Hand-over after the visit to a security operator who guards depots and solar farms. They run their own fleet and pay for its repairs. They want a wheeled patrol robot that walks a site alone at night, shows the control room what it sees, warns people by voice and light, and can spray a deterrent liquid at an intruder.

**What they need**
- Outdoor work in rain, IP65, and up to 40 °C in full sun.
- 24 V, to suit their chargers, with 800 W of traction power; six hours per charge, then a quick battery exchange.
- 1.5 m/s on the flat. Ramps of 15° without a time limit, grass banks of 25° for half a minute. Objects 80 mm high must pass under the body.
- It turns round in a 1.4 m aisle.
- In every position it stays within 1,200 mm long, 850 mm wide (yard gates) and 1,000 mm high (vehicle barriers). At most 100 kg, for their van's hoist.
- A view all round.
- Spray at 5.5 bar that hits a person 6 m away, with 40 s of liquid on board.
- People will grab the nozzle: allow 100 N.
- An emergency stop halts everything that moves until someone resets it. The robot must also stop when its front touches anything. It holds on a slope when stopped, yet can be pushed by hand with a flat battery.
- Their mechanics replace a damaged wheel station on site in an hour, with hand tools and the body closed.

**Business**
150 a year. They will pay about €15,000 each, so parts and labour must stay near €8,000. The maker is a small sheet-metal and machine shop. There is no money for large press or moulding tools, and two fitters do all the assembly.

---

**Design decisions**

1. **Loads at one wheel.** The mass budget is 77 kg, but my sum of the pieces is nearer 86 kg, so I calculate with 86. That is 844 N, or 211 N a wheel; for bumps I take three times that, 630 N. A 25° bank needs 844 × sin 25° = 357 N. If the rear wheels do all the work, each gives 357 × 0.155 / 2 = 28 N m. A 15° ramp needs 17 N m in the same way.

2. **Turning in a 1.4 m aisle.** A steered axle needs a wider circle and more joints to repair. Two driven wheels with castors turn well, but on wet grass (friction 0.5) a 25° bank needs 0.42 of the weight as thrust, and even four driven wheels give only 0.45. So all four wheels drive and the robot turns by skidding. With a friction of 0.7, each drive needs about 0.7 × 211 × 275 / 310 × 0.155 = 20 N m. The nozzle sweeps the largest circle, 1.17 m across.

3. **Drives out of the spray.** Hub motors would sit in water and take every knock. Four 200 W brushless gearmotors lie inside the hull instead. At 30:1 they give 17 N m rated, 34 N m for up to a minute, and 105 rpm, which is 1.7 m/s on 310 mm tyres. An in-line drive would be about 200 mm long and half the hull is 148 mm, so the gearheads are right-angled. Spring brakes hold the robot on slopes.

4. **A wheel station that comes off alone.** Two milled 6061 wishbones, 95 mm between pins, carry each upright. The stainless half-shaft also has 95 mm between its joints and stays parallel to the arms, so it needs no sliding spline. At 34 N m the gearhead's 14 mm shaft sees 16 × 34,000 / (π × 14³) = 63 MPa, before its keyway is counted. Neoprene boots keep grit out of the joints, and the arms are relieved 4 mm deep on both faces for them.
   - Wheel travel is 47 mm. The spring (4 mm wire, 26 mm mean diameter, 10 coils) gives about 14 N/mm.
   - In a skid turn, 148 N × 155 mm over bearings 14 mm apart puts 1.6 kN on each 6004, and the wheel's own load raises one of them to 1.9; the static rating is about 5 kN.
   - The motor's mount has two screws of its own. The suspension bracket has four more, from outside, so with these and the damper's upper pin out, the station leaves while motor and seal stay.

5. **Tyres that can't go flat.** A puncture on patrol costs a call-out, so the tyres have foam cores. They are stretched over sand-cast A356 rims and squeezed by a screwed ring. A pattern suits 600 rims a year; a die would not.

6. **Body without large tools.** A moulded shell a metre long would need the tools that the price rules out. The hull is a folded tub of 2 mm S355 with welded ends. The shell is folded from 1.2 mm DC01 and welded. Both are work for laser, brake and TIG.

7. **The jet.** Yaw covers 45° each way and pitch 0 to 30°.
   - A 1.5 mm nozzle at 5.5 bar gives √(2 × 550,000 / 1,000) = 33 m/s and, with a flow coefficient of 0.85, 3 litres a minute. On level ground the 2.4 litre tank keeps about 0.25 litre below its intake; the rest lasts 43 s. On a 25° climb a fixed outlet at the tank's front would leave 1.5 litres behind and give only 18 s. So a weighted hose inside, 150 mm long, draws from the low end, where it leaves a wedge of 14 × 30 / 2 × 205 = 43,000 mm³, or 0.04 litre.
   - Tube, muzzle and nozzle need about 0.36 N m to hold level; the pitch servo gives 2 N m rated. Without power they would sink on to the rubber buffer, so a wave spring on each pitch pin presses on the bush beside it with 130 N. With a friction of 0.15, 15 mm from the axis, the two hold 2 × 130 × 0.15 × 0.015 = 0.59 N m, which the servo can overcome. Yaw, with the same servo, has mainly seal friction and tilt to overcome.
   - 100 N on the nozzle bends the 12 × 3 tube with 100 × 372 / 159 = 234 MPa. 6061-T6 yields at about 276, which leaves too little margin, so the tube is 7075-T6, which yields at about 500.
   - The same pull puts 100 × 386 / 30 = 1.3 kN on each yaw bearing, or 1.5 with the jet fully raised, against 2.9 kN static.
   - Overload horns slip at 3.5 N m, so a knock spares the gears.
   - An upward pull of 100 N slips the pitch horn too. A 12 mm square bar, welded across the yoke, then stops the jet 5° above its range, with a lever of 22 mm. It takes 100 × 392 / 22 = 1.8 kN. Even if all of that met its middle, it would see 1,800 × 100 / 4 / 288 = 156 MPa, and S235 yields at 235.

8. **The camera under the barrier.** A tall mast would see further but fail the height limit. The camera stands on the rear deck and pans without end on a slip ring. Behind it, an antenna of 132 mm would stand some 50 mm from the lens and hide about 15°. The one on the beacon is therefore a 35 mm stub, which ends 83 mm under the level lens and over 50° below its axis. Both axes have 3:1 spur gears and give 1 N m. The head's imbalance is under 0.3 N m, and the tilt motor's worm holds it over bumps. Pan has seal friction and wind to beat. Base, head and hood are ASA mouldings, small enough for affordable moulds; the fork is printed in PA12.

9. **Power and stopping.** A 24 V, 50 Ah battery slides in through a rear hatch with four screws. A safety relay watches the stop button and a contact edge on the bumper. It cuts all eight drives and the pump until the reset button is pressed. A release button frees the brakes with the motors dead, fed from the charge socket if the battery is flat.

10. **Leads and hoses that let the shell lift.** Every lead from the shell ends in one of two docking plugs. Three hoses have loops that allow 250 mm of lift. The jet's hose slides through a rubber boot as the turret turns. After 24 screws from below, fuses and drivers are reached from above.

**Making**
- Hull, shell, bumper: laser, brake, saw, TIG, paint.
- Arms, uprights, brackets, turret blocks: milled aluminium.
- Spindles, nozzle: turned. Hubs, motor mounts: turned and milled.
- Small covers and marker scoops: PA12, powder-printed.
- Flat gaskets: cut from sheet.
- Bought: gearmotors, half-shafts, boots, dampers, tyres, servos, pump, lidar, battery, electronics.

**Assembly**
1. Weld and paint the hull; fit the switches, chin and bumper.
2. Fit tank and pump.
3. Build motors and seals into their mounts, then fit mounts and brackets to the walls.
4. Hang half-shafts, arms, dampers and uprights; pin and clamp the outer joints.
5. Lower the loaded shelf, then the electronics plate.
6. Fit out the shell on the bench, connect the hoses, and lower it on to its docking sockets.
7. Add safety edge, battery, hatch and wheels.

**Check against the brief**
- Length: met, 1,058 mm of 1,200 with the jet level. Width: met, 766 mm of 850 with the suspension fully compressed. Height: met, 873 mm of 1,000 with the camera tilted fully up.
- Mass: met by estimate, 77 kg budgeted and about 88 kg of the 100 allowed at worst with a full tank.
- 24 V and 800 W: met. Speed: met, 1.7 m/s against 1.5.
- Ramps and banks: to be tested. With a full tank and no help from the front wheels, 15° needs 17.4 N m against 17 rated, and 25° needs 28 against 34 peak. The front drives must therefore take a share on the ramp; with equal shares each gives 8.7 N m, and the drivers have to be set for that.
- 80 mm objects: met, 91 mm under the drain valves at full compression.
- 1.4 m aisle: met, 1.17 m.
- Six hours: to be tested. 1,200 Wh allows 200 W on average; electronics and steady lamps take about 87 W.
- IP65: to be tested. 40 °C in sun: to be tested, and a weak spot. The body has no vents, so a hot battery may end a patrol. Its temperature has to be worked out before release, and shading or a better heat path added if it passes the battery's limit.
- View all round: met, since the antenna ends below the view. With 2 dBi in place of 5 it reaches about 30% less far, so its range is to be tested.
- Voice, light and night view: provided by two loudspeakers, beacon, flashers and infrared lamps; how far each carries is to be tested.
- Spray: 5.5 bar is the pump's rating, and hose and fittings take a little of it, so the pressure at the nozzle is to be tested. 40 s isn't shown on level ground: the 43 rest on a brimful tank and an assumed flow coefficient, and above 3.2 litres a minute they fall short. The flow has to be measured, and the tank enlarged if it is higher. On a 25° climb the 0.04 litre left behind allows 47 s, if the weighted hose finds the low end; that is to be tested uphill and downhill. The 6 m hit is to be tested.
- 100 N on the nozzle: tube and bearings hold by calculation. A sideways pull ends on one M5 stop screw with 100 × 386 / 33 = 1.2 kN; screw and deck are to be tested. An upward pull slips the pitch horn and ends on the yoke's stop bar, which holds by calculation. A downward one presses the tube on to the rubber buffer with 100 × 392 / 38.5 = 1.0 kN; buffer, tube wall and the yoke's edge have yet to be calculated for it.
- Emergency stop and slope hold: provided, to be tested. The jet has no brake, but the springs on its pitch pins hold 0.59 N m against its 0.36; the test must include bumps and wet springs. Pushing with a flat battery: missed without a 24 V supply at the charge socket; with one, to be tested. The release button needs a small 24 V pack of its own on board, whose place, leads and charging have to be worked out.
- Stop on front contact: missed for tall obstacles and for any below or beside the edge, which is only 188 mm wide. The nose stands 14 mm ahead of the edge and the nozzle up to 84 mm. The lidar's stop field covers tall obstacles, but it isn't safety-rated; a low one in front of a wheel or under the edge may go unnoticed. Contact edges must span the full width, low ahead of the wheels and high ahead of the nose, and a shorter jet tube must keep the nozzle behind them. A stop from 1.5 m/s on wet ground takes 1.5² / (2 × 0.5 × 9.81) = 0.23 m, but so much give ahead of the wheels would sweep 2 × √((275 + 155 + 230)² + 370²) = 1,513 mm, too wide for the aisle; where people walk, the speed must therefore drop to what a shorter give can stop. The length, the turn, the 80 mm objects and the 25° bank need working out again.
- One-hour wheel station and quick battery exchange: to be timed.
- €8,000, and 150 a year with two fitters: not costed. Parts and assembly hours must be added up before release. Folded steel, skid steering and sand-cast rims serve it.

**Open points**
- Two changes aren't in the model that follows: the wider contact edges, with the shorter jet tube and lower speed that go with them, and the release button's own pack.
- Its release waits for both, and for the sums still owed: the battery's temperature, the jet's downward stop, and parts and assembly hours.

design.py (build123d, millimetres) builds the pieces and their assembly, and ends with product, the parts list, where each made piece names the folder of its shop programs. Its other words: bodies: what moves as one, the first standing still; joins: how the copies of a body hold; joints: a tree, each at 0 in the pose drawn; stops: copies that meet at the end of a range; loops: pins that close a linkage; couples: gears, screws, belts and cables; rolls: how it runs on the floor; springs: their two ends; cables: drawn only; order: each copy with the way it comes from, and how far; show: about six seconds of the product at work; along: threaded on before the wire is fixed; slings: cloth or cord fast to two bodies; carries: the load of its use; yearly: how many are made in a year; spec: the ratings, loads, sizes and flows of such a product; drives: what moves each axis; tools: tool points with their payload. Part 1 of 5:

FILE: design.py
"""Security patrol robot: x forward, y to its left, z up from the floor."""
from functools import cache
from math import acos, atan2, copysign, cos, degrees, hypot, pi, radians, sin, tan

from build123d import *


# Wheels
WHEELBASE, TRACK = 550, 620
TYRE_D, TYRE_W, TYRE_WALL = 310, 120, 6  # a foam core fills the hollow carcass
TYRE_STRETCH, BEAD_SQUEEZE = 2, 1.5  # beads and core: stretched so much in radius over the rim's knurled seat, and squeezed in width by the bead ring
TREAD_BLOCKS, TREAD_GROOVE, TREAD_DEPTH = 48, 4.5, 4
AXLE_Z = TYRE_D / 2
RIM_D, RIM_LIP_D, RIM_BORE = 162, 172, 150
RIM_IN, RIM_OUT, RIM_LIP = -72, 36, 4  # along the axle, from the hub's face
RIM_PAD_D, RIM_PAD_T, RIM_PILOT = 80, 8, 36
HUB_CAP_D, CAP_SEAT = 32, 6
SPOKES, SPOKE_DISH, SPOKE_T, SPOKE_W, SPOKE_DRAFT = 3, 35, 13, 34, 2
SPOKE_RIB, RIM_HOLE = (2.5, 7, 5), 20  # height of the spokes' edge ribs, and their width at hub and rim
LUG_ROOT, LUG_SCREW, RING_T, RING_BORE = 73, 15, 2, 158
WHEEL_TURN = (180, 0, 0, 180)

# Suspension; places across the robot are measured outward from its middle
ARM_L, ARM_DROOP, ARM_T, ARM_ROUND = 95, 30, 16, 6
ARM_SPAN, ARM_DROP = ARM_L * cos(radians(ARM_DROOP)), ARM_L * sin(radians(ARM_DROOP))
ARM_RANGE = (0, 30)  # 47 mm of travel; drawn at full droop, it sinks 22 mm under its own weight
ARM_IN_W, ARM_IN_GAP, ARM_OUT_W, ARM_OUT_GAP = 79.6, 56, 59.6, 36
ARM_WEB, ARM_TAPER, ARM_FILLET = (20, 48), (25, 70), 6.5
ARM_RELIEF = (30, 4)  # width and depth: room for the inner joint's boot, on both faces of the web so that an arm fits either way up
PIVOT_Y, PIVOT_GAP, PIN_D, PIN_PLAY = 166, 80, 8, 0.04
BUSH_D, BUSH_L, BUSH_FLANGE, BUSH_PRESS = 10, 10, 1, 0.08
SIDE_PLAY = 0.4
DRIVE_Z = AXLE_Z + ARM_DROP
KNUCKLE_Y = PIVOT_Y + ARM_SPAN
BRACKET_W, BRACKET_T, BAR_H = 66, 6, 20
BRACKET_SCREWS, MOUNT_SCREWS = [(x, y) for x in (-27.5, 27.5) for y in (-15, 15)], [(-37.5, 0), (37.5, 0)]  # in blind holes of the motor mount
BAR_W = ARM_IN_GAP - 2 * BUSH_FLANGE - SIDE_PLAY
LUG_W = ARM_OUT_GAP - 2 * BUSH_FLANGE - SIDE_PLAY
DAMPER_TOP, EYE_D, EYE_W, DAMPER_LUG_T = (170, 343), 16, 14, 5
DAMPER_WAY = Vector(0, KNUCKLE_Y - DAMPER_TOP[0], AXLE_Z + PIVOT_GAP / 2 - DAMPER_TOP[1])
DAMPER_L = DAMPER_WAY.length
SPRING_D, SPRING_WIRE, SPRING_COILS, SPRING_SEAT, SPRING_L, SPRING_FREE = 30, 4, 10, 32, 95, 98

# Wheel drive: DIN 808 joints 14 x 28, gearhead with a 50 spigot and M5 holes on a 70 circle, 6004 bearings
JOINT_Y, JOINT_D, JOINT_L, YOKE_FLOOR, SHAFT_D, KEY_W = 174, 28, 30, 14, 14, 5
JOINT_NECK = 17  # from a joint's centre to where its hubs are fully round
GAITER_D, GAITER_ROOT, GAITER_L, GAITER_T, GAITER_FOLDS = 46, 35, 52, 1.2, 3  # the bellows boot over each joint: outside, inside of its folds, length, wall
CUFF_BORE, CUFF_D, CUFF_GROOVE = JOINT_D - 0.5, 33, 31.5  # its cuffs as moulded, with a groove for the clamp
CLAMP_BORE, CLAMP_W, CLAMP_T = 31, 7, 0.6  # the bands that squeeze the cuffs on to the hubs
MOTOR_Y, MOTOR_SPIGOT, MOTOR_PCD = 129, 50, 70
MOUNT_D, MOUNT_T, NOSE_D, NOSE_L, NOSE_BORE = 83, 19, 44, 8, 30  # the shelf comes to rest on the four mounts
SEAL_D, SEAL_W, SEAL_AT, ORING = 38, 7, 8, (50, 2)
NOSE_RECESS = (38, 10)  # diameter and depth: the inner boot's cuff and clamp turn in it
MOUNT_SINK, BRACKET_TAP, MOUNT_TAP = (10, 7), 13, 9  # counterbores of the motor's screws, and depths of thread
KEYED_L, KEY_L, KEY_AT, KEY_DEPTH = 39, 22, 18, 3  # the inner yoke's hub takes the gearhead's whole shaft
WHEEL_BEARING, SPACER_L, SHAFT_PRESS = (20, 42, 12), 2, 0.01  # sealed; k5 on the shaft
BEARING_Y = JOINT_Y + ARM_SPAN + JOINT_L
BEARINGS_L = 2 * WHEEL_BEARING[2] + SPACER_L
UPRIGHT_D, UPRIGHT_BACK, UPRIGHT_END, UPRIGHT_BORE = 56, 34, 68, 36  # from the knuckle pins
UPRIGHT_SEAT = BEARING_Y - KNUCKLE_Y
CLIP_D, CLIP_W, EYE_SLOT = 44.5, 1.85, 14  # DIN 472 groove
HUB_Y, HUB_D, HUB_T, HUB_COLLAR, HUB_PILOT_L, WHEEL_PCD = BEARING_Y + BEARINGS_L + 14, 78, 8, 26, 4, 60
STUB_L, STUB_D, CROSS_PIN_D, CROSS_PIN_AT = 15, WHEEL_BEARING[0] - 1, 5, 8  # the stub's square (DIN 808 bore V 14) drives, and the pin only retains

# Hull
HULL_T, HULL_W, HULL_Z, HULL_TOP = 2, 300, 150, 364
HULL_REAR, HULL_FRONT, HULL_RAKE = -340, 334, 25
HULL_Y, FLOOR_Z = HULL_W / 2 - HULL_T, HULL_Z + HULL_T
BELLY_T, FRAME_T, FRAME_W = 1.5, 2, 28
GASKET_FREE, GASKET_T, GASKET_STOP = 3, 2, (5.3, 9)  # the hatch's sponge, free and squeezed, and the spacers round the screws that stop it there
SPONGE_FREE, SPONGE_T, SPONGE_INSET = 6, 4, (7, 24)  # the shell's, which is thicker and so follows the belly plate between the screws
FRAME_Z = HULL_TOP + BELLY_T + SPONGE_T
FRAME_TABS = [(x, y) for x in (-215, 215, 335) for y in (238, -238)]  # screws beside the tyres stand inboard of them
NOSE_SCREW, CHIN_NOTCH = (499.5, 42), (14, 16)  # the driver reaches it through a notch in the chin's top edge
SHELL_SCREWS = [*FRAME_TABS, *[(x, s * y) for x, y in ((-365, 150), (-328, 213), (-105, 260), (0, 260), (105, 260), (420, 204), (488, 125), NOSE_SCREW, (-365, 50)) for s in (1, -1)]]
DRAINS, DRAIN_D = [(-318, 0), (318, 0)], 12  # one-way valves at both ends of the floor
HATCH_W, HATCH_H, HATCH_Z, HATCH_LAP, HATCH_T, HATCH_FLANGE = 204, 103, 298.5, (27, 12.5), 2, 14  # the sill is level with the shelf
HATCH_SCREWS = [(y, HATCH_Z + z) for y in (-118, 118) for z in (-35, 35)]
CHIN_Z, CHIN_RAIL, CHIN_FOOT, CHIN_RAKE, CHIN_T = 230, 15, (418, 114), 33, 1.5
CHIN_RAIL_L, CHIN_SCREWS, CHIN_RAIL_Y = 132, (22, 110), 139
BUMPER_Y, BUMPER_T, BUMPER_TUBE, BUMPER_AT = 96, 3, 20, (468, 254)
EDGE = (24, 14)  # the contact edge stands 15 proud of the stays
SONAR_Z, SONAR_D, WEDGE_D, WEDGE_T = 272, 12, 22, 9
EDGE_LEAD_Y, EDGE_LEAD_Z, SONAR_LEAD_Z, LEAD_HOLE, STEM_D = 60, (262, 289), 281, 9, 7

# Shell: corners of the inner face on the left side
SKIN, TOP_Z, SIDE_Y, POD_Y, POD_IN = 1.2, 454, 275, 200, 100
SIDE_REAR, SIDE_FRONT, CORNER, NOSE, TAIL = (-255, SIDE_Y), (330, SIDE_Y), (469, 193), (515, 107), (-380, POD_Y)
CREASE_REAR_Z, BAND_Z, BAND_LOW, NOSE_LOW, BROW_X, BROW_Z = 447, (407, 380), 346, 338, 494, 444
LAMP_X, LAMP_Y, LAMP_Z = 402, 122, 407
WING_TIP, WING_ROOT, BONNET = (254, SIDE_Y), (378, 199), (380, 132)
BULKHEAD_X, DECK_REAR, DECK_FOLD, DECK_FRONT = -76, (170, 486), 110, (277, 148, 464)
RAIL_X, RAIL_Z = 146, (504, 497)
POD_Z, POD_RIDGE, POD_TIP = 608, -176, (-470, 533)
REAR_DECK_Z, REAR_DECK_FOLDS = 575, (-232, -285)
DUCT_Y, DUCT_Z, DUCT_END, BOOT_Z = 22, 511, 32, 493
BOOT_WAYS = {"hose": (-2.7, -0.5, 8), "pitch servo": (4.8, -2, 4), "aiming lamp": (3.5, 4.5, 4)}  # y, z, diameter
HOOD_Y, HOOD_PROFILE = 198, [(-381.2, 450), (-433, 440), (-433, 419), (-416, 408), (-430, 386), (-411, 360)]
MARKER_WINDOW, MARKER_DEPTH, MARKER_AT = [(324, 402), (324, 447), (215, 438), (195, 398)], 20, (281, 423)
LIGHT_BAR, LIGHT_BAR_Z, LIGHT_BAR_STUDS = (202, 15), 412, [(y, 394) for y in (-70, 70)]
HEAD_LAMP_SCREWS = [(132, 443), (132, 421)]
SPEAKER_AT, SPEAKER_D, SPEAKER_HOLE, SPEAKER_PCD = (-168, 535), 124, 100, 113
POD_LAMP, POD_LAMP_AT, LAMP_PITCH = (74, 50, 10), (148, 576), 40
TAIL_LAMP, TAIL_LAMP_AT = (60, 34, 9), (38, 392)
LIDAR_X, LIDAR_D, LIDAR_H, LIDAR_PCD = 438, 108, 63, 80
BEACON_X, STOP_X, FILLER_AT = -330, -400, (-330, -70)

# Jet turret
YAW_X, YAW_RANGE, PITCH_POSE, PITCH_RANGE = 200, 45, 15, 30
YAW_BEARING, YAW_SPAN, PRESS = (25, 37, 7), 30, 0.02  # two sealed 6805, so far between their middles
TABLE_D, TABLE_T, TABLE_GAP = 150, 6, 4
TABLE_Z = DECK_FRONT[2] + TABLE_GAP + TABLE_T
YAW_COLLAR, YAW_LIP = (44, 3.5), (34, -5)  # diameter and height over the deck's underside: the collar that carries the seal, and the bearings' shoulder
YAW_FLANGE, YAW_BODY = (76, 68, 15), (46, 52, 40)
STOP_R, STOP_GROOVE, YAW_STOP = 33, (10, 3), YAW_RANGE + 3  # a screw's head in a groove under the turntable ends the yaw
YAW_SCREWS = [(-STOP_R, 0), *[(x, y) for x in (-STOP_R, STOP_R) for y in (-27, 27)]]
YAW_CLIP = (23.9, 1.3)  # DIN 471 groove
DECK_RIB = (296, 28, 2)
DECK_RIBS = (-YAW_FLANGE[0] / 2 - 2 - DECK_RIB[2], YAW_FLANGE[0] / 2 + 2)
SERVO_CASE, SERVO_EARS, EAR_SEAT = (40, 20, 27), [(x, y) for x in (-14, 34) for y in (-5, 5)], 2.5
HORN_D, HORN_Z, HORN_PCD, HORN_TAP, HORN_WEB, HORN_BORE = 20, 31.5, 14, 6, 7, 20.5  # the horn holds the overload clutch, and lies inside the spindle or pin
SERVO_MOUNT_T, SERVO_MOUNT_PILOT, SERVO_MOUNT_SCREWS = 14, (YAW_BEARING[1] + 0.05, 2), [(x, y) for x in (-11, 11) for y in (-20, 20)]
YOKE_T, YOKE_Y, YOKE_X, YOKE_H, YOKE_FOOT = 3, 50, (-38, 31), (74, 86), 73
YOKE_SCREWS = [(x, y) for x in (-28, 21) for y in (-65, 65)]
PITCH_AT = (-6, 56)  # from the turntable's middle
BUFFER, LEAD_WAY, CLIP_PLACE, CLIP_TAB = (7, 20, 4.5), (13, 14, 7), (-34, 14), 9  # the jet's down stop; place and size of the pitch servo's lead hole, and its clip
CHEEK_W, CHEEK_T, CHEEK_Z, CHEEK_SCREWS, CORNER_SCREWS = 60, 6, (-49, 24), [(x, 8) for x in (-23, 23)], [(x, 24) for x in (-26, 26)]
COVER_T, COVER_WALL, COVER_SCREWS = 47, 2.5, [(x, -28) for x in (-23, 23)]
PITCH_BUSH, PITCH_BOSS = (25, 28, 10), 35  # one on each side, so that the servo only turns the jet
FRICTION_SPRING = (25.4, 34, 1.2)  # a wave spring beside each bush, as squeezed, holds the unpowered jet
JET_STOP = (12, 5)  # the jet's up stop: a square bar, met so many degrees past the pitch range
BLOCK_W, BLOCK_FRONT, BLOCK_REAR, BLOCK_TOP, BORE_Z = 74, 20, -30, 55, 30
BLOCK_PROFILE = [(BLOCK_FRONT, BLOCK_TOP), (BLOCK_REAR, BLOCK_TOP), (BLOCK_REAR, 10), (-15, -18, 8), (BLOCK_FRONT, -18, 8)]
MASK_T, MASK_LOW, MASK_SCREWS, AIM_LAMP = 2, 8, [(-28, 20), (28, 46)], (22, 22)
BARREL_D, BARREL_WALL, BARREL_L, WATER_D = 12, 3, 344, 6
BARREL_SOCKET, BARREL_THREAD = 8, 12  # the plain socket takes the bending off the thread
BARREL_TAP = BARREL_THREAD + 2
MUZZLE_D, MUZZLE_L, NOZZLE_L, NOZZLE_BORE = 17, 38, 22, 1.5

# Camera
PAN_X, TILT_RANGE = -147, (-15, 60)  # it pans without end, on a slip ring
SMALL_BEARING, SHOULDER_D, BOND = (20, 32, 7), 23.5, 0.3  # 6804, sealed; moulded seats are bonded with epoxy on a mandrel
CAMERA_GASKET, CAMERA_SLOT = (1.2, 1), (-28, 51, 32)  # free and squeezed; ends and width of the deck's slot
CAMERA_Z = REAR_DECK_Z + SKIN + CAMERA_GASKET[1]
DRAFT, BASE_DRAFT = 1, 1.5  # of the mouldings
LEAN = tan(radians(DRAFT))
BASE_W, BASE_ROUND, BASE_H, BASE_WALL, SKIRT = 88, 18, 60, 3, (8, 24)
BASE_RIBS, BASE_RIB_H = (13, 77, 135, 195, 255, 315), 16
PAN_SEAL, TILT_SEAL, V_RING = 45, 38, (5, 7)  # V-rings V-45A and V-38A: their seats, and height and fitted width
DAM = (41, 6)  # bore and height of the collar that carries the pan V-ring
EAR_R, EAR_T, EAR_W, EAR_END, EAR_ROUND, EAR_BLEND, EAR_POCKET = 71, 12, 34, 13, 11, 30, (14, 1)
TILT_AT = (-3, 119)  # from the middle of the foot
NECK_D, ARM_R, FORK_Y, BARREL_R = 72, 30, (39, 55), 33
SPINDLE_L, SPINDLE_COLLAR, SPINDLE_FLANGE, SPINDLE_PCD, SPINDLE_BORE = 42, 10, (40, 3), 31, 11
PAN_FLANGE_Z, TILT_FLANGE_Y = 65, 48
MODULE, GEAR_TEETH, PINION_TEETH, GEAR_W, BACKLASH = 1, 51, 17, 6, 0.12
GEAR_HUB, PINION_HUB, MOTOR_SHAFT, MOTOR_FLAT, MOTOR_BOSS = (30, 10), (13, 6), 6, 2.5, 12
PAN_MOTOR_SIZE, PAN_MOTOR_SCREWS, TILT_MOTOR_SCREWS = (28, 76), [(0, -11), (0, 11)], [(x, y) for x in (-9, 9) for y in (9, -24)]
SLIP_RING, SLIP_ROTOR, SLIP_SCREWS, SLIP_BUSH_L = (16, 36), 7, [(0, -12.5), (0, 12.5)], 8
MAGNET, MAGNET_R, HOME_SCREW = (4, 3), 20.5, 7
CHANNEL_D, CHANNEL_AT, CHANNEL_BEND, SPINDLE_PORT = 7, 44, 12, (7, 4.5)  # the leads' way through the fork's arm into the tilt spindle
GEAR_CENTRES = MODULE * (GEAR_TEETH + PINION_TEETH) / 2
PAN_PLATE_SCREWS = [(x, y) for x in (-22, 22) for y in (-24, 24)]
HEAD_FLOOR, TILT_FOOT_X, TILT_FOOT_W, TILT_REAR_Z, HEAD_RIB = 10, 42, 12, 14, 1.2  # the tilt motor's plate bridges the barrel, and each foot stands on a rib
TILT_PLATE_SCREWS = [*[(TILT_FOOT_X, y, HEAD_FLOOR) for y in (9, 21)], *[(-TILT_FOOT_X, y, TILT_REAR_Z) for y in (-13, -25)]]
MODULE_X, IR_LAMP = 104, (39, 14)  # the camera module's middle; the offset and diameter of its two infrared lamps
MODULE_SCREWS, MODULE_REST = [(MODULE_X - 16, y, HEAD_FLOOR) for y in (-12, 12)], [(MODULE_X + 16, 0, HEAD_FLOOR)]
LENS_COLLAR = (30, 43.5, 6)  # sponge, squeezed by a third
HEAD_REAR, HEAD_WAIST, HEAD_FRONT = (-100, 40, 30, 84), (-20, 53, 0, 98), (137, 51, 0, 90)  # x, half width, bottom, top
HEAD_WALL, HEAD_RIM, HOOD_T, HOOD_LIP, LENS_D, LENS_Z = 2, 61, 2, 153, 60, 46
HEAD_FILLET, BASE_FILLET, SEAT_FILLET = HEAD_WALL / 2, BASE_WALL / 2, 0.5  # inside corners of the mouldings, and those under a V-ring's heel
HOOD_GAP, HOOD_ARCH, HOOD_GASKET = 1.4, ARM_R + 8, (5, 2)  # a sponge strip of that section is squeezed in the gap
HOOD_SCREWS, POST_H, POST_BORE = [(x, y) for x in (-60, 72) for y in (-30, 30)], 80, (9.6, 7)

# Inside the hull
SHELF_Z, SHELF_T, SHELF_X, SHELF_FLANGE, SHELF_PLAY = 247, 3, (-334, 340), 282, 0.5
SHELF_Y = HULL_Y - SHELF_PLAY - SHELF_T
SHELF_SCREWS = [(x, 270) for x in (-310, -240, -90, 137, 240, 310)]  # a pair ties the wall above each suspension bracket
SHELF_HOLES = [(62, 0, 36), (188, -104, 36), (188, 104, 36), (22, -122, 22), (22, -90, 22)]
BATTERY, BATTERY_NOSE = (320, 200, 100), 3
CAGE_T, CAGE_X, CAGE_Y, CAGE_Z, CAGE_FOOT = 1.2, (-326, -11), 101, SHELF_Z + 102, 122
BATTERY_X, KEY_STUD = CAGE_X[1] - BATTERY[0] / 2, (-312, 64)  # it stops on the cage's lip; a stud runs in its groove
SOCKET, SOCKET_SCREWS, PLUG, PLUG_H = (18, 62, 60), (0, 25), (13, 38, 18), 48
SOCKET_X, POLES, POLE_D = CAGE_X[1] + 1 + SOCKET[0] / 2, (-15, 15), 7
PAD, PAD_AT, LINER = (30, 24, 12), (78, 50), (290, 20, 1.5)  # solid rubber, squeezed by 1; the liners stand 0.5 clear
CAGE_SCREWS = [(x, y) for x in (-300, -40) for y in (-113, 113)]
ISOLATORS, ISOLATOR_H, ISOLATOR_TAP = [(x, y) for x in (-295, -40) for y in (-85, 85)], 15, 4
STUD_WASHER, PLATE_WASHER = (4.3, 12, 1.6), (4.3, 9, 0.8)  # with them, stud and screw each enter 3.2
TRAY_X, TRAY_Y, TRAY_T = (-310, 10), 120, 2
TRAY_Z = CAGE_Z + CAGE_T + STUD_WASHER[2] + ISOLATOR_H + TRAY_T
TANK, TANK_Y, STRAP_W, STRAP_FOOT = (170, 210, 76), -35, 30, 20
PUMP_Y, PUMP_STUDS = 110, [(x, y) for x in (-30, 30) for y in (-27, 27)]
HOSE_D, FILL_D, VENT_D, PORT_L = 8, 12, 6, 12  # polyurethane tube, by its outside
# A box on the rear wall keeps the switches clear of the gearmotors
SWITCH_BOX, SWITCH_BOX_T, SWITCH_Z, SWITCH_LAP = (192, 64, 40), 1.5, 192, 3
MAIN_SWITCH_Y, RESET_Y, CHARGE_Y, RELEASE_Y = -62, -5, 35, 75
MAIN_SWITCH, MAIN_STUDS, BUTTON_L, CHARGE_L = (48, 36), (13, 20), 45, 35  # the body; offset and length of its M8 studs; depths behind the box's face
# Two docking connectors join the shell's leads to the hull's as the shell comes down
DOCK, DOCK_AT, DOCK_EARS, DOCK_Z, DOCK_WAYS = (128, 30), (-100, 226), [(-71, 0), (71, 0)], (392, 400, 424), 13  # heights: the plug's tip, the socket's top, the bracket
DOCK_BRACKET, DOCK_FOOT = (176, 207, 28), 3  # length, inner edge, depth at the skin
# Units: middle, size, half spacing of the screws. Those on the shelf are screwed down from above
UNIT_FOOT = 3
SHELF_UNITS = {"Motor driver": ([(272, -68), (272, 68)], (120, 100, 36), (54, 44)), "Converter 12 V": ([(128, 105)], (74, 56, 30), (0, 23)), "Converter 6 V": ([(128, 30)], (64, 46, 24), (0, 18)),
               "Contactor": ([(135, -100)], (56, 44, 58), (0, 17)), "Main fuse": ([(56, -100)], (34, 70, 30), (0, 30)), "Fuse block": ([(52, 95)], (44, 70, 30), (0, 30)),
               "Fuse block 12 V": ([(188, 34)], (40, 70, 30), (0, 30)), "Safety relay": ([(127, -36)], (80, 76, 40), (0, 33)), "Precharge unit": ([(191, -45)], (34, 64, 28), (0, 27))}
TRAY_UNITS = {"Computer": ([(-215, 0)], (130, 150, 50), (55, 60)), "Router": ([(-85, -55)], (60, 90, 26), (0, 36)), "Inertial unit": ([(-12, -45)], (36, 40, 16), (0, 14))}
BOARD, BOARD_AT, BOARD_HOLES, BOARD_LIFT = (120, 76, 1.6), (-55, 38), [(x, y) for x in (-55, 55) for y in (-33, 33)], 10
BOARD_PLUGS = {"pod lamp left": (-42, 31), "tail lamp left": (-32, 31), "marker left": (-22, 31), "head lamp left": (-12, 31), "light bar": (-2, 31), "beacon": (8, 31), "12 V": (25, 31), "6 V": (40, 31),
               "pod lamp right": (-42, -31), "tail lamp right": (-32, -31), "marker right": (-22, -31), "head lamp right": (-12, -31), "aiming lamp": (2, -31), "pitch servo": (14, -31), "yaw servo": (27, -31),
               "stop": (40, -31), "pan motor": (-54, 12), "tilt motor": (-54, -12), "pan home": (-45, 0), "drivers": (54, 18), "sonar": (54, 0), "computer": (54, -18)}

EDGE_BREAK = 0.3  # metal blanks too large to tumble have their cut edges brushed round by so much, before bending and welding; it isn't drawn
PITCH = {3: 0.5, 4: 0.7, 5: 0.8, 6: 1, 8: 1.25}
CLEAR = {3: 3.4, 4: 4.5, 5: 5.5, 6: 6.6, 8: 9}
CLINCH = {3: (4.2, 6.3, 1.5), 4: (5.4, 7.9, 2), 5: (6.4, 8.7, 2)}  # shank, body, height
PILOT = {2.9: 2.3, 4.2: 3.3}  # for tapping screws
LOW, HIGH = (Align.CENTER, Align.CENTER, Align.MIN), (Align.CENTER, Align.CENTER, Align.MAX)
X, Y, Z = Vector(1, 0, 0), Vector(0, 1, 0), Vector(0, 0, 1)


def at(point, way=Z, x_dir=None):
    """A place whose z axis points along way."""
    way = Vector(way)
    return Plane(Vector(point), x_dir or (X if abs(way.normalized().X) < 1e-6 else Y if abs(way.normalized().Y) < 1e-6 else Z), way).location


def circle_of(d, count, start=0):
    return [(d / 2 * cos(radians(start + 360 * k / count)), d / 2 * sin(radians(start + 360 * k / count))) for k in range(count)]


def outline(points, plane=Plane.XY, radius=0):
    """A sketch through the points; a third number in a point rounds that corner."""
    corners = [p[:2] for p in points]
    if sum(a[0] * b[1] - b[0] * a[1] for a, b in zip(corners, corners[1:] + corners[:1])) < 0:
        corners.reverse()
    with BuildSketch(plane) as sketch:
        Polygon(*corners, align=None)
        for p in points:
            if r := p[2] if len(p) > 2 else radius:
                fillet(sketch.vertices().sort_by_distance((p[0], p[1], 0))[0], r)
    return sketch.sketch


def turned(profile):
    """A solid of revolution about z, from (diameter, z) corners."""
    with BuildPart() as part:
        revolve(outline([(p[0] / 2, *p[1:]) for p in profile], Plane.XZ), Axis.Z)
    return part.part


def ring(bore, d, z0, z1):
    return turned([(bore, z0), (d, z0), (d, z1), (bore, z1)])


def tapped_hole(d, depth, pitch=None):
    """The room of a blind thread and of its core hole, from z = 0 down."""
    pitch = pitch or PITCH[d]
    return turned([(0, 0), (d, 0), (d, -depth), (d - pitch, -depth), (d - pitch, -depth - 2 * pitch), (0, -depth - 2 * pitch)])


def both_sides(points):
    """An outline from its left half."""
    return [*points, *[(p[0], -p[1], *p[2:]) for p in reversed(points)]]


# Folded sheet. A panel is a list of flat facets; the metal lies on the side that a facet's normal points to.
def facet(out, *corners):
    corners = [Vector(c) for c in corners]
    normal = sum((a.cross(b) for a, b in zip(corners, corners[1:] + corners[:1])), Vector()).normalized()
    if normal.dot(Vector(out)) < 0:
        corners, normal = corners[::-1], -normal
    return corners, normal


def opposite(face):
    corners, normal = face
    return facet((normal.X, -normal.Y, normal.Z), *[(c.X, -c.Y, c.Z) for c in corners])


def sides(face):
    corners = face[0]
    return list(zip(corners, corners[1:] + corners[:1]))


def meeting(a, b, other):
    """The side of the other facet that runs along a to b, if one does."""
    way = (b - a).normalized()
    for k, (c, d) in enumerate(sides(other)):
        if max((p - a).cross(way).length for p in (c, d)) < 0.01 and min((c - a).dot(way), (b - a).length) - max((d - a).dot(way), 0) > 1:
            return k


def folding(facets, t, radius, neighbours=()):
    """Each facet cut back to its bends and hollow seams, and the bends: (parent, child, start, end, angle)."""
    flats, tangents, folds = [], {}, []
    for i, face in enumerate(facets):
        lines, normal = [], face[1]
        for k, (a, b) in enumerate(sides(face)):
            way, back = (b - a).normalized(), 0
            for j, other in enumerate([*facets, *neighbours]):
                if (m := meeting(a, b, other)) is None:
                    continue
                angle = atan2(other[1].cross(normal).dot(way), other[1].dot(normal))
                folded = j < len(facets) and (i, j) not in [f[:2] for f in folds] and (j > i and all(f[1] != j for f in folds) or (j, i) in [f[:2] for f in folds])
                if folded and j > i:
                    folds.append((i, j, k, m, degrees(angle)))
                back = max(back, (radius * folded + t * (angle > 0)) * tan(abs(angle) / 2))
            lines.append((a + normal.cross(way) * back, b + normal.cross(way) * back, way))
        ends = []
        for (_, p, u), (q, _, v) in zip(lines[-1:] + lines, lines):
            if u.dot(v) > 0.94 and (p - q).length > 0.2:
                ends.append((p, q))
            else:
                ends.append((p + u * ((q - p).cross(v).dot(normal) / u.cross(v).dot(normal)),) * 2)
        for k in range(len(ends)):
            tangents[i, k] = ends[k][1], ends[(k + 1) % len(ends)][0]
        flats.append(([c for p, q in ends for c in ([p] if p == q else [p, q])], normal))
    bends = []
    for i, j, k, m, angle in folds:
        (a, b), (c, d) = tangents[i, k], tangents[j, m]
        way = (b - a).normalized()
        bends.append((i, j, a + way * max(0, (d - a).dot(way)), a + way * min((b - a).length, (c - a).dot(way)), angle))
    return flats, bends


def folded(facets, t, radius=None, neighbours=()):
    radius = radius or t
    flats, bends = folding(facets, t, radius, neighbours)
    with BuildPart() as part:
        for corners, normal in flats:
            extrude(Face(Wire.make_polygon(corners)), t, dir=normal)
        for i, _, a, b, angle in bends:
            normal = flats[i][1]
            centre = a + normal * (radius + t if angle > 0 else -radius)
            revolve(Face(Wire.make_polygon([a, b, b + normal * t, a + normal * t])), Axis(centre, (a - b) if angle > 0 else (b - a)), abs(angle))
    return part.part


def height_on(plane_points, x, y):
    a, normal = Vector(plane_points[0]), facet(Z, *plane_points)[1]
    return x, y, a.Z - (normal.X * (x - a.X) + normal.Y * (y - a.Y)) / normal.Z


def between(a, b, x=None, y=None):
    share = (x - a[0]) / (b[0] - a[0]) if y is None else (y - a[1]) / (b[1] - a[1])
    return tuple(p + share * (q - p) for p, q in zip(a, b))


def raked(z):
    """The inner face of the hull's front at that height."""
    return HULL_FRONT + (z - FLOOR_Z) * tan(radians(HULL_RAKE))


# The shell's facets
SHOULDER_TIP, BONNET_TIP = (175, SIDE_Y, TOP_Z), (*BONNET, TOP_Z)
CREASE_PEAK = height_on([SHOULDER_TIP, BONNET_TIP, DECK_FRONT], 150, SIDE_Y)
RAIL_FOOT = height_on([SHOULDER_TIP, BONNET_TIP, DECK_FRONT], RAIL_X, POD_Y)
CREASE_REAR = (*SIDE_REAR, CREASE_REAR_Z)
TAIL_TOP = height_on([CREASE_PEAK, RAIL_FOOT, CREASE_REAR], *TAIL)
DECK_CORNER = (BULKHEAD_X, *DECK_REAR)
DECK_KNEE = (*between(DECK_CORNER, DECK_FRONT, DECK_FOLD)[:2], DECK_FRONT[2])
RAIL_KNEE = (*between(DECK_CORNER, DECK_FRONT, RAIL_X)[:2], RAIL_Z[1])
RAIL_REAR_IN, RAIL_REAR_OUT, RAIL_PEAK = (BULKHEAD_X, DECK_REAR[0], RAIL_Z[0]), (BULKHEAD_X, POD_Y, RAIL_Z[0]), (RAIL_X, POD_Y, RAIL_Z[1])
LAMP_OUT, LAMP_IN, BAND_END, BROW = between(SIDE_FRONT, CORNER, LAMP_X), between(CORNER, NOSE, y=LAMP_Y), between(CORNER, NOSE, 485), between(CORNER, NOSE, BROW_X)
LAMP_BROW = between((*BROW, TOP_Z), (*NOSE, BROW_Z), y=LAMP_Y)
POD_LINE = [(BULKHEAD_X, POD_Z), (POD_RIDGE, POD_Z), POD_TIP]
REAR_DECK_LINE = [(BULKHEAD_X, REAR_DECK_Z), (REAR_DECK_FOLDS[0], REAR_DECK_Z), (REAR_DECK_FOLDS[1], POD_TIP[1]), POD_TIP]


def strip(line, y0, y1):
    """Facets across the robot, along a side profile that runs from front to rear over the top."""
    return [facet((b[1] - a[1], 0, a[0] - b[0]), (a[0], y0, a[1]), (a[0], y1, a[1]), (b[0], y1, b[1]), (b[0], y0, b[1])) for a, b in zip(line, line[1:])]


def deck_top(x):
    return between(DECK_CORNER, DECK_KNEE, x)[2] + SKIN * hypot(1, (DECK_CORNER[2] - DECK_KNEE[2]) / (DECK_FOLD - BULKHEAD_X))


TAIL_CORNER = facet(Y, (*SIDE_REAR, HULL_TOP), CREASE_REAR, TAIL_TOP, (*TAIL, HULL_TOP))
DUCT_SIDE = facet(Y, *[(x, DUCT_Y, z) for x in (BULKHEAD_X + SKIN,) for z in (deck_top(x), DUCT_Z)], (DUCT_END, DUCT_Y, DUCT_Z), (DUCT_END, DUCT_Y, deck_top(DUCT_END)))
SHELL = {
    "side panel": [facet(Y, (*SIDE_REAR, HULL_TOP), (*SIDE_FRONT, HULL_TOP), (*SIDE_FRONT, TOP_Z), SHOULDER_TIP, CREASE_PEAK, CREASE_REAR),
                   facet(Y, (*SIDE_FRONT, HULL_TOP), (*CORNER, BAND_LOW), (*CORNER, BAND_Z[1]), (*SIDE_FRONT, BAND_Z[0])),
                   facet(X, (*CORNER, BAND_LOW), (*NOSE, NOSE_LOW), (*BAND_END, BAND_Z[1]), (*CORNER, BAND_Z[1]))],
    "shoulder": [facet(Z, CREASE_REAR, CREASE_PEAK, RAIL_FOOT, TAIL_TOP), facet(Z, CREASE_PEAK, SHOULDER_TIP, BONNET_TIP, DECK_FRONT, RAIL_FOOT),
                 facet(Z, SHOULDER_TIP, (*WING_TIP, TOP_Z), (*WING_ROOT, TOP_Z), BONNET_TIP)],
    "cheek": [facet(Y, (*SIDE_FRONT, BAND_Z[0]), (*CORNER, BAND_Z[1]), (*CORNER, LAMP_Z), (*LAMP_OUT, LAMP_Z), (*LAMP_OUT, TOP_Z), (*SIDE_FRONT, TOP_Z)),
              facet(X, (*CORNER, BAND_Z[1]), (*BAND_END, BAND_Z[1]), (*NOSE, NOSE_LOW), (*NOSE, BROW_Z), LAMP_BROW, (*LAMP_IN, LAMP_Z), (*CORNER, LAMP_Z))],
    "lamp pocket": [facet(Z, (LAMP_X, LAMP_Y, LAMP_Z), (*LAMP_IN, LAMP_Z), (*CORNER, LAMP_Z), (*LAMP_OUT, LAMP_Z)),
                    facet(X, (LAMP_X, LAMP_Y, LAMP_Z), (*LAMP_OUT, LAMP_Z), (*LAMP_OUT, TOP_Z), (LAMP_X, LAMP_Y, TOP_Z))],
    "lamp wall": [facet(Y, (LAMP_X, LAMP_Y, LAMP_Z), (*LAMP_IN, LAMP_Z), LAMP_BROW, (BROW_X, LAMP_Y, TOP_Z), (LAMP_X, LAMP_Y, TOP_Z))],
    "rail": [facet(Z, RAIL_REAR_IN, RAIL_KNEE, RAIL_PEAK, RAIL_REAR_OUT), facet(Z, RAIL_KNEE, DECK_FRONT, RAIL_PEAK),
             facet(-Y, DECK_CORNER, DECK_KNEE, DECK_FRONT, RAIL_KNEE, RAIL_REAR_IN)],
    "pod side": [facet(Y, RAIL_FOOT, RAIL_PEAK, RAIL_REAR_OUT, *[(x, POD_Y, z) for x, z in POD_LINE], TAIL_TOP), facet(Y, RAIL_FOOT, DECK_FRONT, RAIL_PEAK)],
    "pod wall": [facet(-Y, *[(x, POD_IN, z) for x, z in POD_LINE + REAR_DECK_LINE[-2::-1]])],
    "pod roof": strip(POD_LINE, POD_IN, POD_Y),
    "tail hood end": [facet(Y, *[(x, HOOD_Y, z) for x, z in HOOD_PROFILE], (HOOD_PROFILE[0][0], HOOD_Y, HULL_TOP))],
    "nose": [facet(Z, *both_sides([(*p, TOP_Z) for p in (BONNET, WING_ROOT, WING_TIP, SIDE_FRONT, CORNER, BROW)])),
             facet(Z, *both_sides([(*BROW, TOP_Z), (*NOSE, BROW_Z)])), facet(X, *both_sides([(*NOSE, BROW_Z), (*NOSE, NOSE_LOW)]))],
    "bonnet": [facet(Z, *both_sides([DECK_FRONT, BONNET_TIP]))],
    "deck": [facet(Z, *both_sides([DECK_KNEE, DECK_FRONT])), facet(Z, *both_sides([DECK_CORNER, DECK_KNEE]))],
    "bulkhead": [facet(X, *both_sides([DECK_CORNER, RAIL_REAR_IN, RAIL_REAR_OUT, (BULKHEAD_X, POD_Y, POD_Z), (BULKHEAD_X, POD_IN, POD_Z), (BULKHEAD_X, POD_IN, REAR_DECK_Z)]))],
    "rear deck": strip(REAR_DECK_LINE, -POD_IN, POD_IN),
    "transom": strip([POD_TIP, TAIL_TOP[::2]], -POD_Y, POD_Y),
    "tail panel": [facet(-X, *both_sides([TAIL_TOP, (*TAIL, HULL_TOP)])), TAIL_CORNER, opposite(TAIL_CORNER)],
    "tail hood": strip(HOOD_PROFILE, -HOOD_Y, HOOD_Y),
    "hose duct": [*strip([(DUCT_END, DUCT_Z), (BULKHEAD_X + SKIN, DUCT_Z)], -DUCT_Y, DUCT_Y), DUCT_SIDE, opposite(DUCT_SIDE),
                  *strip([(DUCT_END, deck_top(DUCT_END)), (DUCT_END, DUCT_Z)], -DUCT_Y, DUCT_Y)],
}
PLAN = both_sides([TAIL, SIDE_REAR, SIDE_FRONT, CORNER, NOSE])


def seams(name):
    return [g for other, facets in SHELL.items() if other != name for f in facets for g in (f, opposite(f))]


def shell_panel(name):
    return folded(SHELL[name], SKIN, neighbours=seams(name))


# Facets of the hull and of what it holds
HULL_LINE = [(HULL_REAR + HULL_T, FLOOR_Z), (HULL_FRONT, FLOOR_Z), (raked(HULL_TOP), HULL_TOP), (HULL_REAR + HULL_T, HULL_TOP)]
HULL_SIDE = facet(Y, *[(x, HULL_Y, z) for x, z in HULL_LINE])
HULL_TUB = [*strip(HULL_LINE[:2], -HULL_Y, HULL_Y), HULL_SIDE, opposite(HULL_SIDE)]
FRONT_UP, FRONT_OUT = Vector(sin(radians(HULL_RAKE)), 0, cos(radians(HULL_RAKE))), Vector(cos(radians(HULL_RAKE)), 0, -sin(radians(HULL_RAKE)))
FRONT = Plane((HULL_FRONT, 0, FLOOR_Z), Y, FRONT_OUT)
CHIN_START = (CHIN_Z - FLOOR_Z) / FRONT_UP.Z + 8
CHIN_EDGE = [FRONT.from_local_coords((CHIN_RAIL_Y + CHIN_RAIL / 2, up, HULL_T + CHIN_RAIL)) for up in (CHIN_START, CHIN_START + CHIN_RAIL_L + 6)]
CHIN_LOW = Vector(*CHIN_FOOT, CHIN_EDGE[0].Z)
CHIN_OUT = Vector(cos(radians(CHIN_RAKE)), 0, -sin(radians(CHIN_RAKE)))
CHIN_RIDGE = CHIN_OUT.cross(FRONT_UP.cross(CHIN_EDGE[0] - CHIN_LOW))
CHIN_HIGH = CHIN_LOW + CHIN_RIDGE * ((CHIN_EDGE[1].Z - CHIN_LOW.Z) / CHIN_RIDGE.Z)
CHIN_SIDE = facet(X, CHIN_LOW, *CHIN_EDGE, CHIN_HIGH)
CHIN = [facet(X, *both_sides([tuple(CHIN_LOW), tuple(CHIN_HIGH)])), CHIN_SIDE, opposite(CHIN_SIDE)]
SHELF_SIDE = facet(Y, *[(x, SHELF_Y, z) for x, z in zip(SHELF_X + SHELF_X[::-1], (SHELF_Z, SHELF_Z, SHELF_FLANGE, SHELF_FLANGE))])
SHELF = [*strip([(x, SHELF_Z) for x in SHELF_X], -SHELF_Y, SHELF_Y), SHELF_SIDE, opposite(SHELF_SIDE)]
CAGE_SIDE = facet(Y, *[(x, CAGE_Y, z) for x, z in zip(CAGE_X + CAGE_X[::-1], (SHELF_Z, SHELF_Z, CAGE_Z, CAGE_Z))])
CAGE_FLANGE, = strip([(x, SHELF_Z) for x in CAGE_X[::-1]], CAGE_Y, CAGE_FOOT)
CAGE = [*strip([(x, CAGE_Z) for x in CAGE_X[::-1]], -CAGE_Y, CAGE_Y), CAGE_SIDE, opposite(CAGE_SIDE), CAGE_FLANGE, opposite(CAGE_FLANGE),
        *strip([(CAGE_X[1], CAGE_Z - 22), (CAGE_X[1], CAGE_Z)], -CAGE_Y, CAGE_Y)]
STRAP_X = TANK[0] / 2 + 0.5
STRAP = strip([(STRAP_X + STRAP_FOOT, 0), (STRAP_X, 0), (STRAP_X, TANK[2]), (-STRAP_X, TANK[2]), (-STRAP_X, 0), (-STRAP_X - STRAP_FOOT, 0)], -STRAP_W / 2, STRAP_W / 2)
STRAP_STUDS = [(s * (STRAP_X + 12), 0) for s in (1, -1)]
HATCH_HALF = HATCH_W / 2 + HATCH_LAP[0]
HATCH_EDGES = [HATCH_Z + s * (HATCH_H / 2 + HATCH_LAP[1]) for s in (1, -1)]
HATCH = [facet(Z, *[(s * HATCH_HALF, y, 0) for s, y in zip((1, 1, -1, -1), HATCH_EDGES + HATCH_EDGES[::-1])]),
         *[facet(Y * (HATCH_Z - y), (HATCH_HALF, y, 0), (HATCH_HALF, y, HATCH_FLANGE), (-HATCH_HALF, y, HATCH_FLANGE), (-HATCH_HALF, y, 0)) for y in HATCH_EDGES]]
DOCK_SHELF = [*strip([(s * DOCK_BRACKET[0] / 2, 0) for s in (1, -1)], DOCK_BRACKET[1] - DOCK_AT[1], SIDE_Y - DOCK_AT[1]),
              *[facet(X * s, *[(s * DOCK_BRACKET[0] / 2, y - DOCK_AT[1], z) for y, z in ((DOCK_BRACKET[1], 0), (SIDE_Y, 0), (SIDE_Y, -DOCK_BRACKET[2]), (DOCK_BRACKET[1], -10))]) for s in (1, -1)]]
YOKE_SIDE = facet(Y, *[(x, YOKE_Y, z) for x, z in ((YOKE_X[0], 0), (YOKE_X[1], 0), (YOKE_X[1], YOKE_H[0]), (YOKE_X[1] - 8, YOKE_H[1]), (YOKE_X[0] + 5, YOKE_H[1]), (YOKE_X[0], YOKE_H[1] - 5))])
YOKE_FLANGE, = strip([(x, 0) for x in YOKE_X[::-1]], YOKE_Y, YOKE_FOOT)
YOKE = [*strip([(YOKE_X[1], 0), (YOKE_X[1], YOKE_H[0])], -YOKE_Y, YOKE_Y), YOKE_SIDE, opposite(YOKE_SIDE), YOKE_FLANGE, opposite(YOKE_FLANGE)]
FOOT_IN, FOOT_OUT, FOOT_TOP = TILT_FOOT_X - TILT_FOOT_W / 2, TILT_FOOT_X + TILT_FOOT_W / 2, HEAD_FLOOR + 2
TILT_PLATE = [facet(-Y, *[(x, -2, z) for x, z in ((FOOT_IN, FOOT_TOP), (FOOT_OUT, FOOT_TOP), (FOOT_OUT, 26), (24, 50), (-31, 50), (-FOOT_OUT, 33), (-FOOT_OUT, TILT_REAR_Z), (-FOOT_IN, TILT_REAR_Z),
                                                 (-FOOT_IN, 20), (FOOT_IN, 20))]),
              facet(-Z, *[(x, y, FOOT_TOP) for x, y in ((FOOT_IN, -2), (FOOT_OUT, -2), (FOOT_OUT, 26), (FOOT_IN, 26))]),
              facet(Z, *[(-x, y, TILT_REAR_Z) for x, y in ((FOOT_IN, -2), (FOOT_OUT, -2), (FOOT_OUT, -30), (FOOT_IN, -30))])]
BOX_RIM = [Vector(*p, SWITCH_BOX[2]) for p in both_sides([(s * SWITCH_BOX[0] / 2, SWITCH_BOX[1] / 2) for s in (1, -1)])]
BOX_SIDES = [(a + (b - a).normalized() * 0.2, b + (a - b).normalized() * 0.2) for a, b in zip(BOX_RIM, BOX_RIM[1:] + BOX_RIM[:1])]  # a root gap at each corner
BOX_FACETS = [facet(Z, *BOX_RIM), *[facet(a + b, a, b, b - Z * SWITCH_BOX[2], a - Z * SWITCH_BOX[2]) for a, b in BOX_SIDES]]
LUG_WAY = Vector(-cos(radians(SPOKE_DISH)), 0, -sin(radians(SPOKE_DISH)))
LUG_OUT = Vector(-sin(radians(SPOKE_DISH)), 0, cos(radians(SPOKE_DISH)))
LUG_KNEE = Vector(LUG_ROOT, 0, RIM_OUT)
LUG = [facet(Z, *both_sides([(RING_BORE / 2 + 2, 16, RIM_OUT), (LUG_ROOT, 13, RIM_OUT)])),
       facet(Z, *both_sides([tuple(LUG_KNEE + Y * 13), tuple(LUG_KNEE + LUG_WAY * 28 + Y * 7)]))]


# Shell
def make_side_panel_left():
    with BuildPart() as part:
        add(shell_panel("side panel"))
        extrude(outline(MARKER_WINDOW, Plane.XZ.offset(-SIDE_Y), 2), 3, both=True, mode=Mode.SUBTRACT)
    return part.part


def make_shoulder_left():
    return shell_panel("shoulder")


def make_cheek_left():
    return shell_panel("cheek")

def make_lamp_pocket_left():
    wall = Plane.YZ.offset(LAMP_X)
    with BuildPart() as part:
        add(shell_panel("lamp pocket"))
        extrude(outline([(170, 437), (226, 428), (226, 450), (170, 450)], wall, 2), SKIN, mode=Mode.SUBTRACT)
        extrude(outline([(170, 423), (226, 415), (226, 423), (170, 431)], wall, 2), SKIN, mode=Mode.SUBTRACT)
        with BuildSketch(wall):
            with Locations((156, 428)):
                Circle(5)
            with Locations(*HEAD_LAMP_SCREWS):
                Circle(CLEAR[3] / 2)
        extrude(amount=SKIN, mode=Mode.SUBTRACT)
    return part.part


def make_lamp_wall():
    return shell_panel("lamp wall")


def make_rail_left():
    return shell_panel("rail")


def make_pod_side_left():
    with BuildPart() as part:
        add(shell_panel("pod side"))
        with BuildSketch(Plane.XZ.offset(-POD_Y)):
            with Locations(SPEAKER_AT):
                Circle(SPEAKER_HOLE / 2)
                with Locations(*circle_of(SPEAKER_PCD, 4, 45)):
                    Circle(CLINCH[3][0] / 2)
        extrude(amount=-SKIN, mode=Mode.SUBTRACT)
    return part.part


def make_pod_wall():
    return shell_panel("pod wall")


def make_pod_roof():
    return shell_panel("pod roof")


def make_tail_hood_end():
    return shell_panel("tail hood end")


def make_tail_hood():
    return shell_panel("tail hood")


def make_nose():
    with BuildPart() as part:
        add(shell_panel("nose"))
        with BuildSketch(Plane.XY.offset(TOP_Z)):
            with Locations((LIDAR_X, 0)):
                Circle(10)
                with Locations(*circle_of(LIDAR_PCD, 3)):
                    Circle(CLEAR[4] / 2)
        extrude(amount=SKIN, mode=Mode.SUBTRACT)
        with BuildSketch(Plane.YZ.offset(NOSE[0])):
            with Locations((0, LIGHT_BAR_Z)):
                RectangleRounded(LIGHT_BAR[0] + 0.6, LIGHT_BAR[1] + 0.6, 1)
            with Locations(*LIGHT_BAR_STUDS):
                Circle(2)
        extrude(amount=SKIN, mode=Mode.SUBTRACT)
    return part.part


def make_bonnet():
    return shell_panel("bonnet")


def make_deck():
    with BuildPart() as part:
        add(shell_panel("deck"))
        with BuildSketch(Plane.XY.offset(DECK_FRONT[2])):
            with Locations((YAW_X, 0)):
                Circle(YAW_COLLAR[0] / 2 + 0.15)
                with Locations(*YAW_SCREWS):
                    Circle(CLEAR[4] / 2)
                with Locations((STOP_R, 0)):
                    Circle(CLEAR[5] / 2)
        extrude(amount=SKIN, mode=Mode.SUBTRACT)
        with BuildSketch(Plane((-25, 0, deck_top(-25)), Y, SHELL["deck"][1][1])):
            SlotOverall(70, 30, rotation=90)  # way for hose and wires
        extrude(amount=-2 * SKIN, mode=Mode.SUBTRACT)
    return part.part


def make_deck_rib():  # stiffens the deck under the turret
    with BuildPart() as part:
        extrude(outline([(-DECK_RIB[0] / 2, 0), (DECK_RIB[0] / 2, 0), (DECK_RIB[0] / 2 - 10, -DECK_RIB[1], 5), (10 - DECK_RIB[0] / 2, -DECK_RIB[1], 5)]), DECK_RIB[2])
    return part.part


def make_hose_duct():
    with BuildPart() as part:
        add(shell_panel("hose duct"))
        with BuildSketch(Plane.YZ.offset(DUCT_END)):
            with Locations((0, BOOT_Z)):
                Circle(11)
        extrude(amount=SKIN, mode=Mode.SUBTRACT)
    return part.part


def lamp_holes(places):
    """A hole for the lead between two for M4 screws, at each place."""
    with BuildSketch() as sketch:
        Circle(5)
        with GridLocations(LAMP_PITCH, 0, 2, 1):
            Circle(CLEAR[4] / 2)
    return [place * face for place in places for face in sketch.faces()]


POD_LAMPS = [at((BULKHEAD_X + SKIN, s * POD_LAMP_AT[0], POD_LAMP_AT[1]), X, Y) for s in (1, -1)]
TAIL_WAY = (Vector(TAIL) - Vector(SIDE_REAR)).normalized()
TAIL_LAMP_PLACE = Vector(*SIDE_REAR, TAIL_LAMP_AT[1]) + TAIL_WAY * TAIL_LAMP_AT[0] + TAIL_CORNER[1] * SKIN
TAIL_LAMPS = [at(*[(v.X, s * v.Y, v.Z) for v in (TAIL_LAMP_PLACE, TAIL_CORNER[1], TAIL_WAY)]) for s in (1, -1)]


def make_bulkhead():
    with BuildPart() as part:
        add(shell_panel("bulkhead"))
        extrude(lamp_holes(POD_LAMPS), -SKIN, mode=Mode.SUBTRACT)
    return part.part


def make_rear_deck():
    with BuildPart() as part:
        add(shell_panel("rear deck"))
        with BuildSketch(Plane.XY.offset(REAR_DECK_Z)):
            with Locations((PAN_X, 0)):
                with PolarLocations(sum(CAMERA_SLOT[:2]) / 2, 1, 45):
                    SlotOverall(CAMERA_SLOT[1] - CAMERA_SLOT[0], CAMERA_SLOT[2])  # the pan motor and slip ring hang through it
                with Locations(*circle_of(2 * EAR_R, 4, 45)):
                    Circle(CLINCH[5][0] / 2)
        extrude(amount=SKIN, mode=Mode.SUBTRACT)
        with BuildSketch(Plane.XY.offset(POD_TIP[1])):
            with Locations((BEACON_X, 0), (STOP_X, 0), FILLER_AT):
                Circle(22.3 / 2)  # IEC 60947-5-1 panel hole
        extrude(amount=SKIN, mode=Mode.SUBTRACT)
    return part.part


def make_transom():
    return shell_panel("transom")


def make_tail_panel():
    with BuildPart() as part:
        add(shell_panel("tail panel"))
        extrude(lamp_holes(TAIL_LAMPS), -SKIN, mode=Mode.SUBTRACT)
    return part.part


def make_side_panel_right():
    return mirror(make_side_panel_left(), Plane.XZ)


def make_shoulder_right():
    return mirror(make_shoulder_left(), Plane.XZ)


def make_cheek_right():
    return mirror(make_cheek_left(), Plane.XZ)


def make_lamp_pocket_right():
    return mirror(make_lamp_pocket_left(), Plane.XZ)


def make_rail_right():
    return mirror(make_rail_left(), Plane.XZ)


def make_pod_side_right():
    return mirror(make_pod_side_left(), Plane.XZ)


def plan_ring(outer, inner, hole):
    """The shell's plan, so far inside its skin, with holes for the screws that hold the shell."""
    with BuildSketch() as sketch:
        for inset, mode in ((outer, Mode.ADD), (inner, Mode.SUBTRACT)):
            if inset is not None:
                shape = outline(PLAN).faces()[0].outer_wire()
                shape = shape.offset_2d(-inset, Kind.INTERSECTION) if inset else shape
                add(outline([tuple(e.start_point())[:2] for e in shape.order_edges()], radius=6), mode=mode)
        with Locations(*[(x, y + copysign(7, y)) for x, y in FRAME_TABS]):
            SlotOverall(38, 24, rotation=90)
        with Locations(*SHELL_SCREWS):
            Circle(hole / 2, mode=Mode.SUBTRACT)
    return sketch.sketch


def make_shell_frame():
    with BuildPart() as part:
        extrude(plan_ring(0, FRAME_W, CLINCH[5][0]), FRAME_T)
    return part.part


def make_shell_gasket():  # closed-cell sponge, squeezed by a third
    with BuildPart() as part:
        extrude(plan_ring(*SPONGE_INSET, GASKET_STOP[1]), SPONGE_FREE)
    return part.part


def marker_wall():
    """The slanted back of the side marker's scoop, facing out."""
    x0, x1 = MARKER_WINDOW[3][0] - 4, MARKER_WINDOW[0][0]
    way = Vector(x1 - x0, -MARKER_DEPTH).normalized()
    return Plane((*between((x0, SIDE_Y), (x1, SIDE_Y - MARKER_DEPTH), MARKER_AT[0]), MARKER_AT[1]), way, Z.cross(way))


def make_marker_scoop_left():
    side, window = Plane.XZ.offset(-SIDE_Y), outline(MARKER_WINDOW, radius=2)
    with BuildPart() as room:
        extrude(side * window, 2 * MARKER_DEPTH)
        split(bisect_by=marker_wall(), keep=Keep.TOP)
    with BuildPart() as part:
        extrude(side * offset(window, 2.5), 2 * MARKER_DEPTH)
        split(bisect_by=marker_wall().offset(-2.5), keep=Keep.TOP)
        extrude(outline([(327, 392), (327, 451), (207, 449), (183, 388)], side, 3), 2)  # bonded flange
        add(room.part, mode=Mode.SUBTRACT)
        extrude(lamp_holes([marker_wall().location]), -5, mode=Mode.SUBTRACT)
    return part.part


def make_marker_scoop_right():
    return mirror(make_marker_scoop_left(), Plane.XZ)


def make_speaker_grille():
    with BuildPart() as part:
        with BuildSketch():
            Circle(SPEAKER_D / 2)
            with Locations(*circle_of(SPEAKER_PCD, 4, 45)):
                Circle(CLEAR[3] / 2, mode=Mode.SUBTRACT)
            with Locations(*[p for k in range(1, 6) for p in circle_of(18 * k, 6 * k)]):
                Circle(1.25, mode=Mode.SUBTRACT)
        extrude(amount=1)
    return part.part


# Hull
def make_hull_tub():
    with BuildPart() as part:
        add(folded(HULL_TUB, HULL_T))
        with BuildSketch(Plane.XZ):
            with Locations((WHEELBASE / 2, DRIVE_Z), (-WHEELBASE / 2, DRIVE_Z)):
                Circle(NOSE_D / 2 + 0.15)
                with Locations(*BRACKET_SCREWS):
                    Circle(CLEAR[5] / 2)
                with Locations(*MOUNT_SCREWS):
                    Circle(CLEAR[4] / 2)
            with Locations(*SHELF_SCREWS):
                Circle(CLEAR[5] / 2)
        extrude(amount=HULL_W, both=True, mode=Mode.SUBTRACT)
        with BuildSketch(Plane.XY.offset(HULL_Z)):
            with Locations(*FLOOR_STUDS):
                Circle(2)
            with Locations(*DRAINS):
                Circle(DRAIN_D / 2)
        extrude(amount=HULL_T, mode=Mode.SUBTRACT)
    return part.part


FLOOR_STUDS = [*[(x, TANK_Y + y) for x, y in STRAP_STUDS], *[(x, PUMP_Y + y) for x, y in PUMP_STUDS]]
FRONT_L = (HULL_TOP - FLOOR_Z) / FRONT_UP.Z
FRONT_LEADS = [(y, (z - FLOOR_Z) / FRONT_UP.Z) for y, z in ((0, SONAR_LEAD_Z), (EDGE_LEAD_Y, EDGE_LEAD_Z[1]))]


def make_hull_front():
    with BuildPart() as part:
        with BuildSketch():
            Rectangle(2 * HULL_Y + HULL_T, FRONT_L, align=(Align.CENTER, Align.MIN))
            with Locations(*[(s * CHIN_RAIL_Y, CHIN_START + up) for s in (1, -1) for up in CHIN_SCREWS]):
                Circle(CLEAR[5] / 2, mode=Mode.SUBTRACT)
            with Locations(*FRONT_LEADS):
                Circle(LEAD_HOLE / 2, mode=Mode.SUBTRACT)  # sensor leads
        extrude(amount=HULL_T)
    return part.part


def make_hull_rear():
    with BuildPart() as part:
        with BuildSketch():
            with Locations((0, HULL_Z + 1)):
                Rectangle(2 * HULL_Y + HULL_T, HULL_TOP - HULL_Z - 1, align=(Align.CENTER, Align.MIN))
            with Locations((0, HATCH_Z)):
                RectangleRounded(HATCH_W, HATCH_H, 2, mode=Mode.SUBTRACT)
            with Locations(*HATCH_SCREWS):
                Circle(CLINCH[5][0] / 2, mode=Mode.SUBTRACT)
            with Locations((0, SWITCH_Z)):
                RectangleRounded(*[v - 2 * SWITCH_LAP for v in SWITCH_BOX[:2]], 2, mode=Mode.SUBTRACT)
        extrude(amount=HULL_T)
    return part.part


BOX_HOLES = [(-y, 0, SWITCH_BOX[2]) for y in (MAIN_SWITCH_Y, RELEASE_Y, CHARGE_Y, RESET_Y)]


def make_switch_box():  # its corners are welded with it on to the hull
    with BuildPart() as part:
        add(folded(BOX_FACETS, SWITCH_BOX_T))
        with Locations(*BOX_HOLES):
            Cylinder(22.3 / 2, SWITCH_BOX_T, align=LOW, mode=Mode.SUBTRACT)  # IEC 60947-5-1 panel hole
    return part.part


def make_battery_hatch():  # its flanges keep it flat on the gasket
    with BuildPart() as part:
        add(folded(HATCH, HATCH_T))
        with Locations(*HATCH_SCREWS):
            Cylinder(CLEAR[5] / 2, HATCH_T, align=LOW, mode=Mode.SUBTRACT)
    return part.part


def make_hatch_gasket():  # closed-cell sponge, squeezed by a third
    with BuildPart() as part:
        with BuildSketch():
            with Locations((0, HATCH_Z)):
                RectangleRounded(2 * HATCH_HALF, HATCH_EDGES[0] - HATCH_EDGES[1] - 4 * HATCH_T, 3)
                RectangleRounded(HATCH_W, HATCH_H, 2, mode=Mode.SUBTRACT)
            with Locations(*HATCH_SCREWS):
                Circle(GASKET_STOP[1] / 2, mode=Mode.SUBTRACT)
        extrude(amount=GASKET_FREE)
    return part.part


def tile(length, width, t):
    with BuildPart() as part:
        with BuildSketch():
            RectangleRounded(length, width, 3)
        extrude(amount=t)
    return part.part


def make_battery_pad():  # a pair presses the battery on to the cage's lip with 500 N
    return tile(*PAD)


def make_battery_liner():  # a glide strip over the stud heads
    return tile(*LINER)
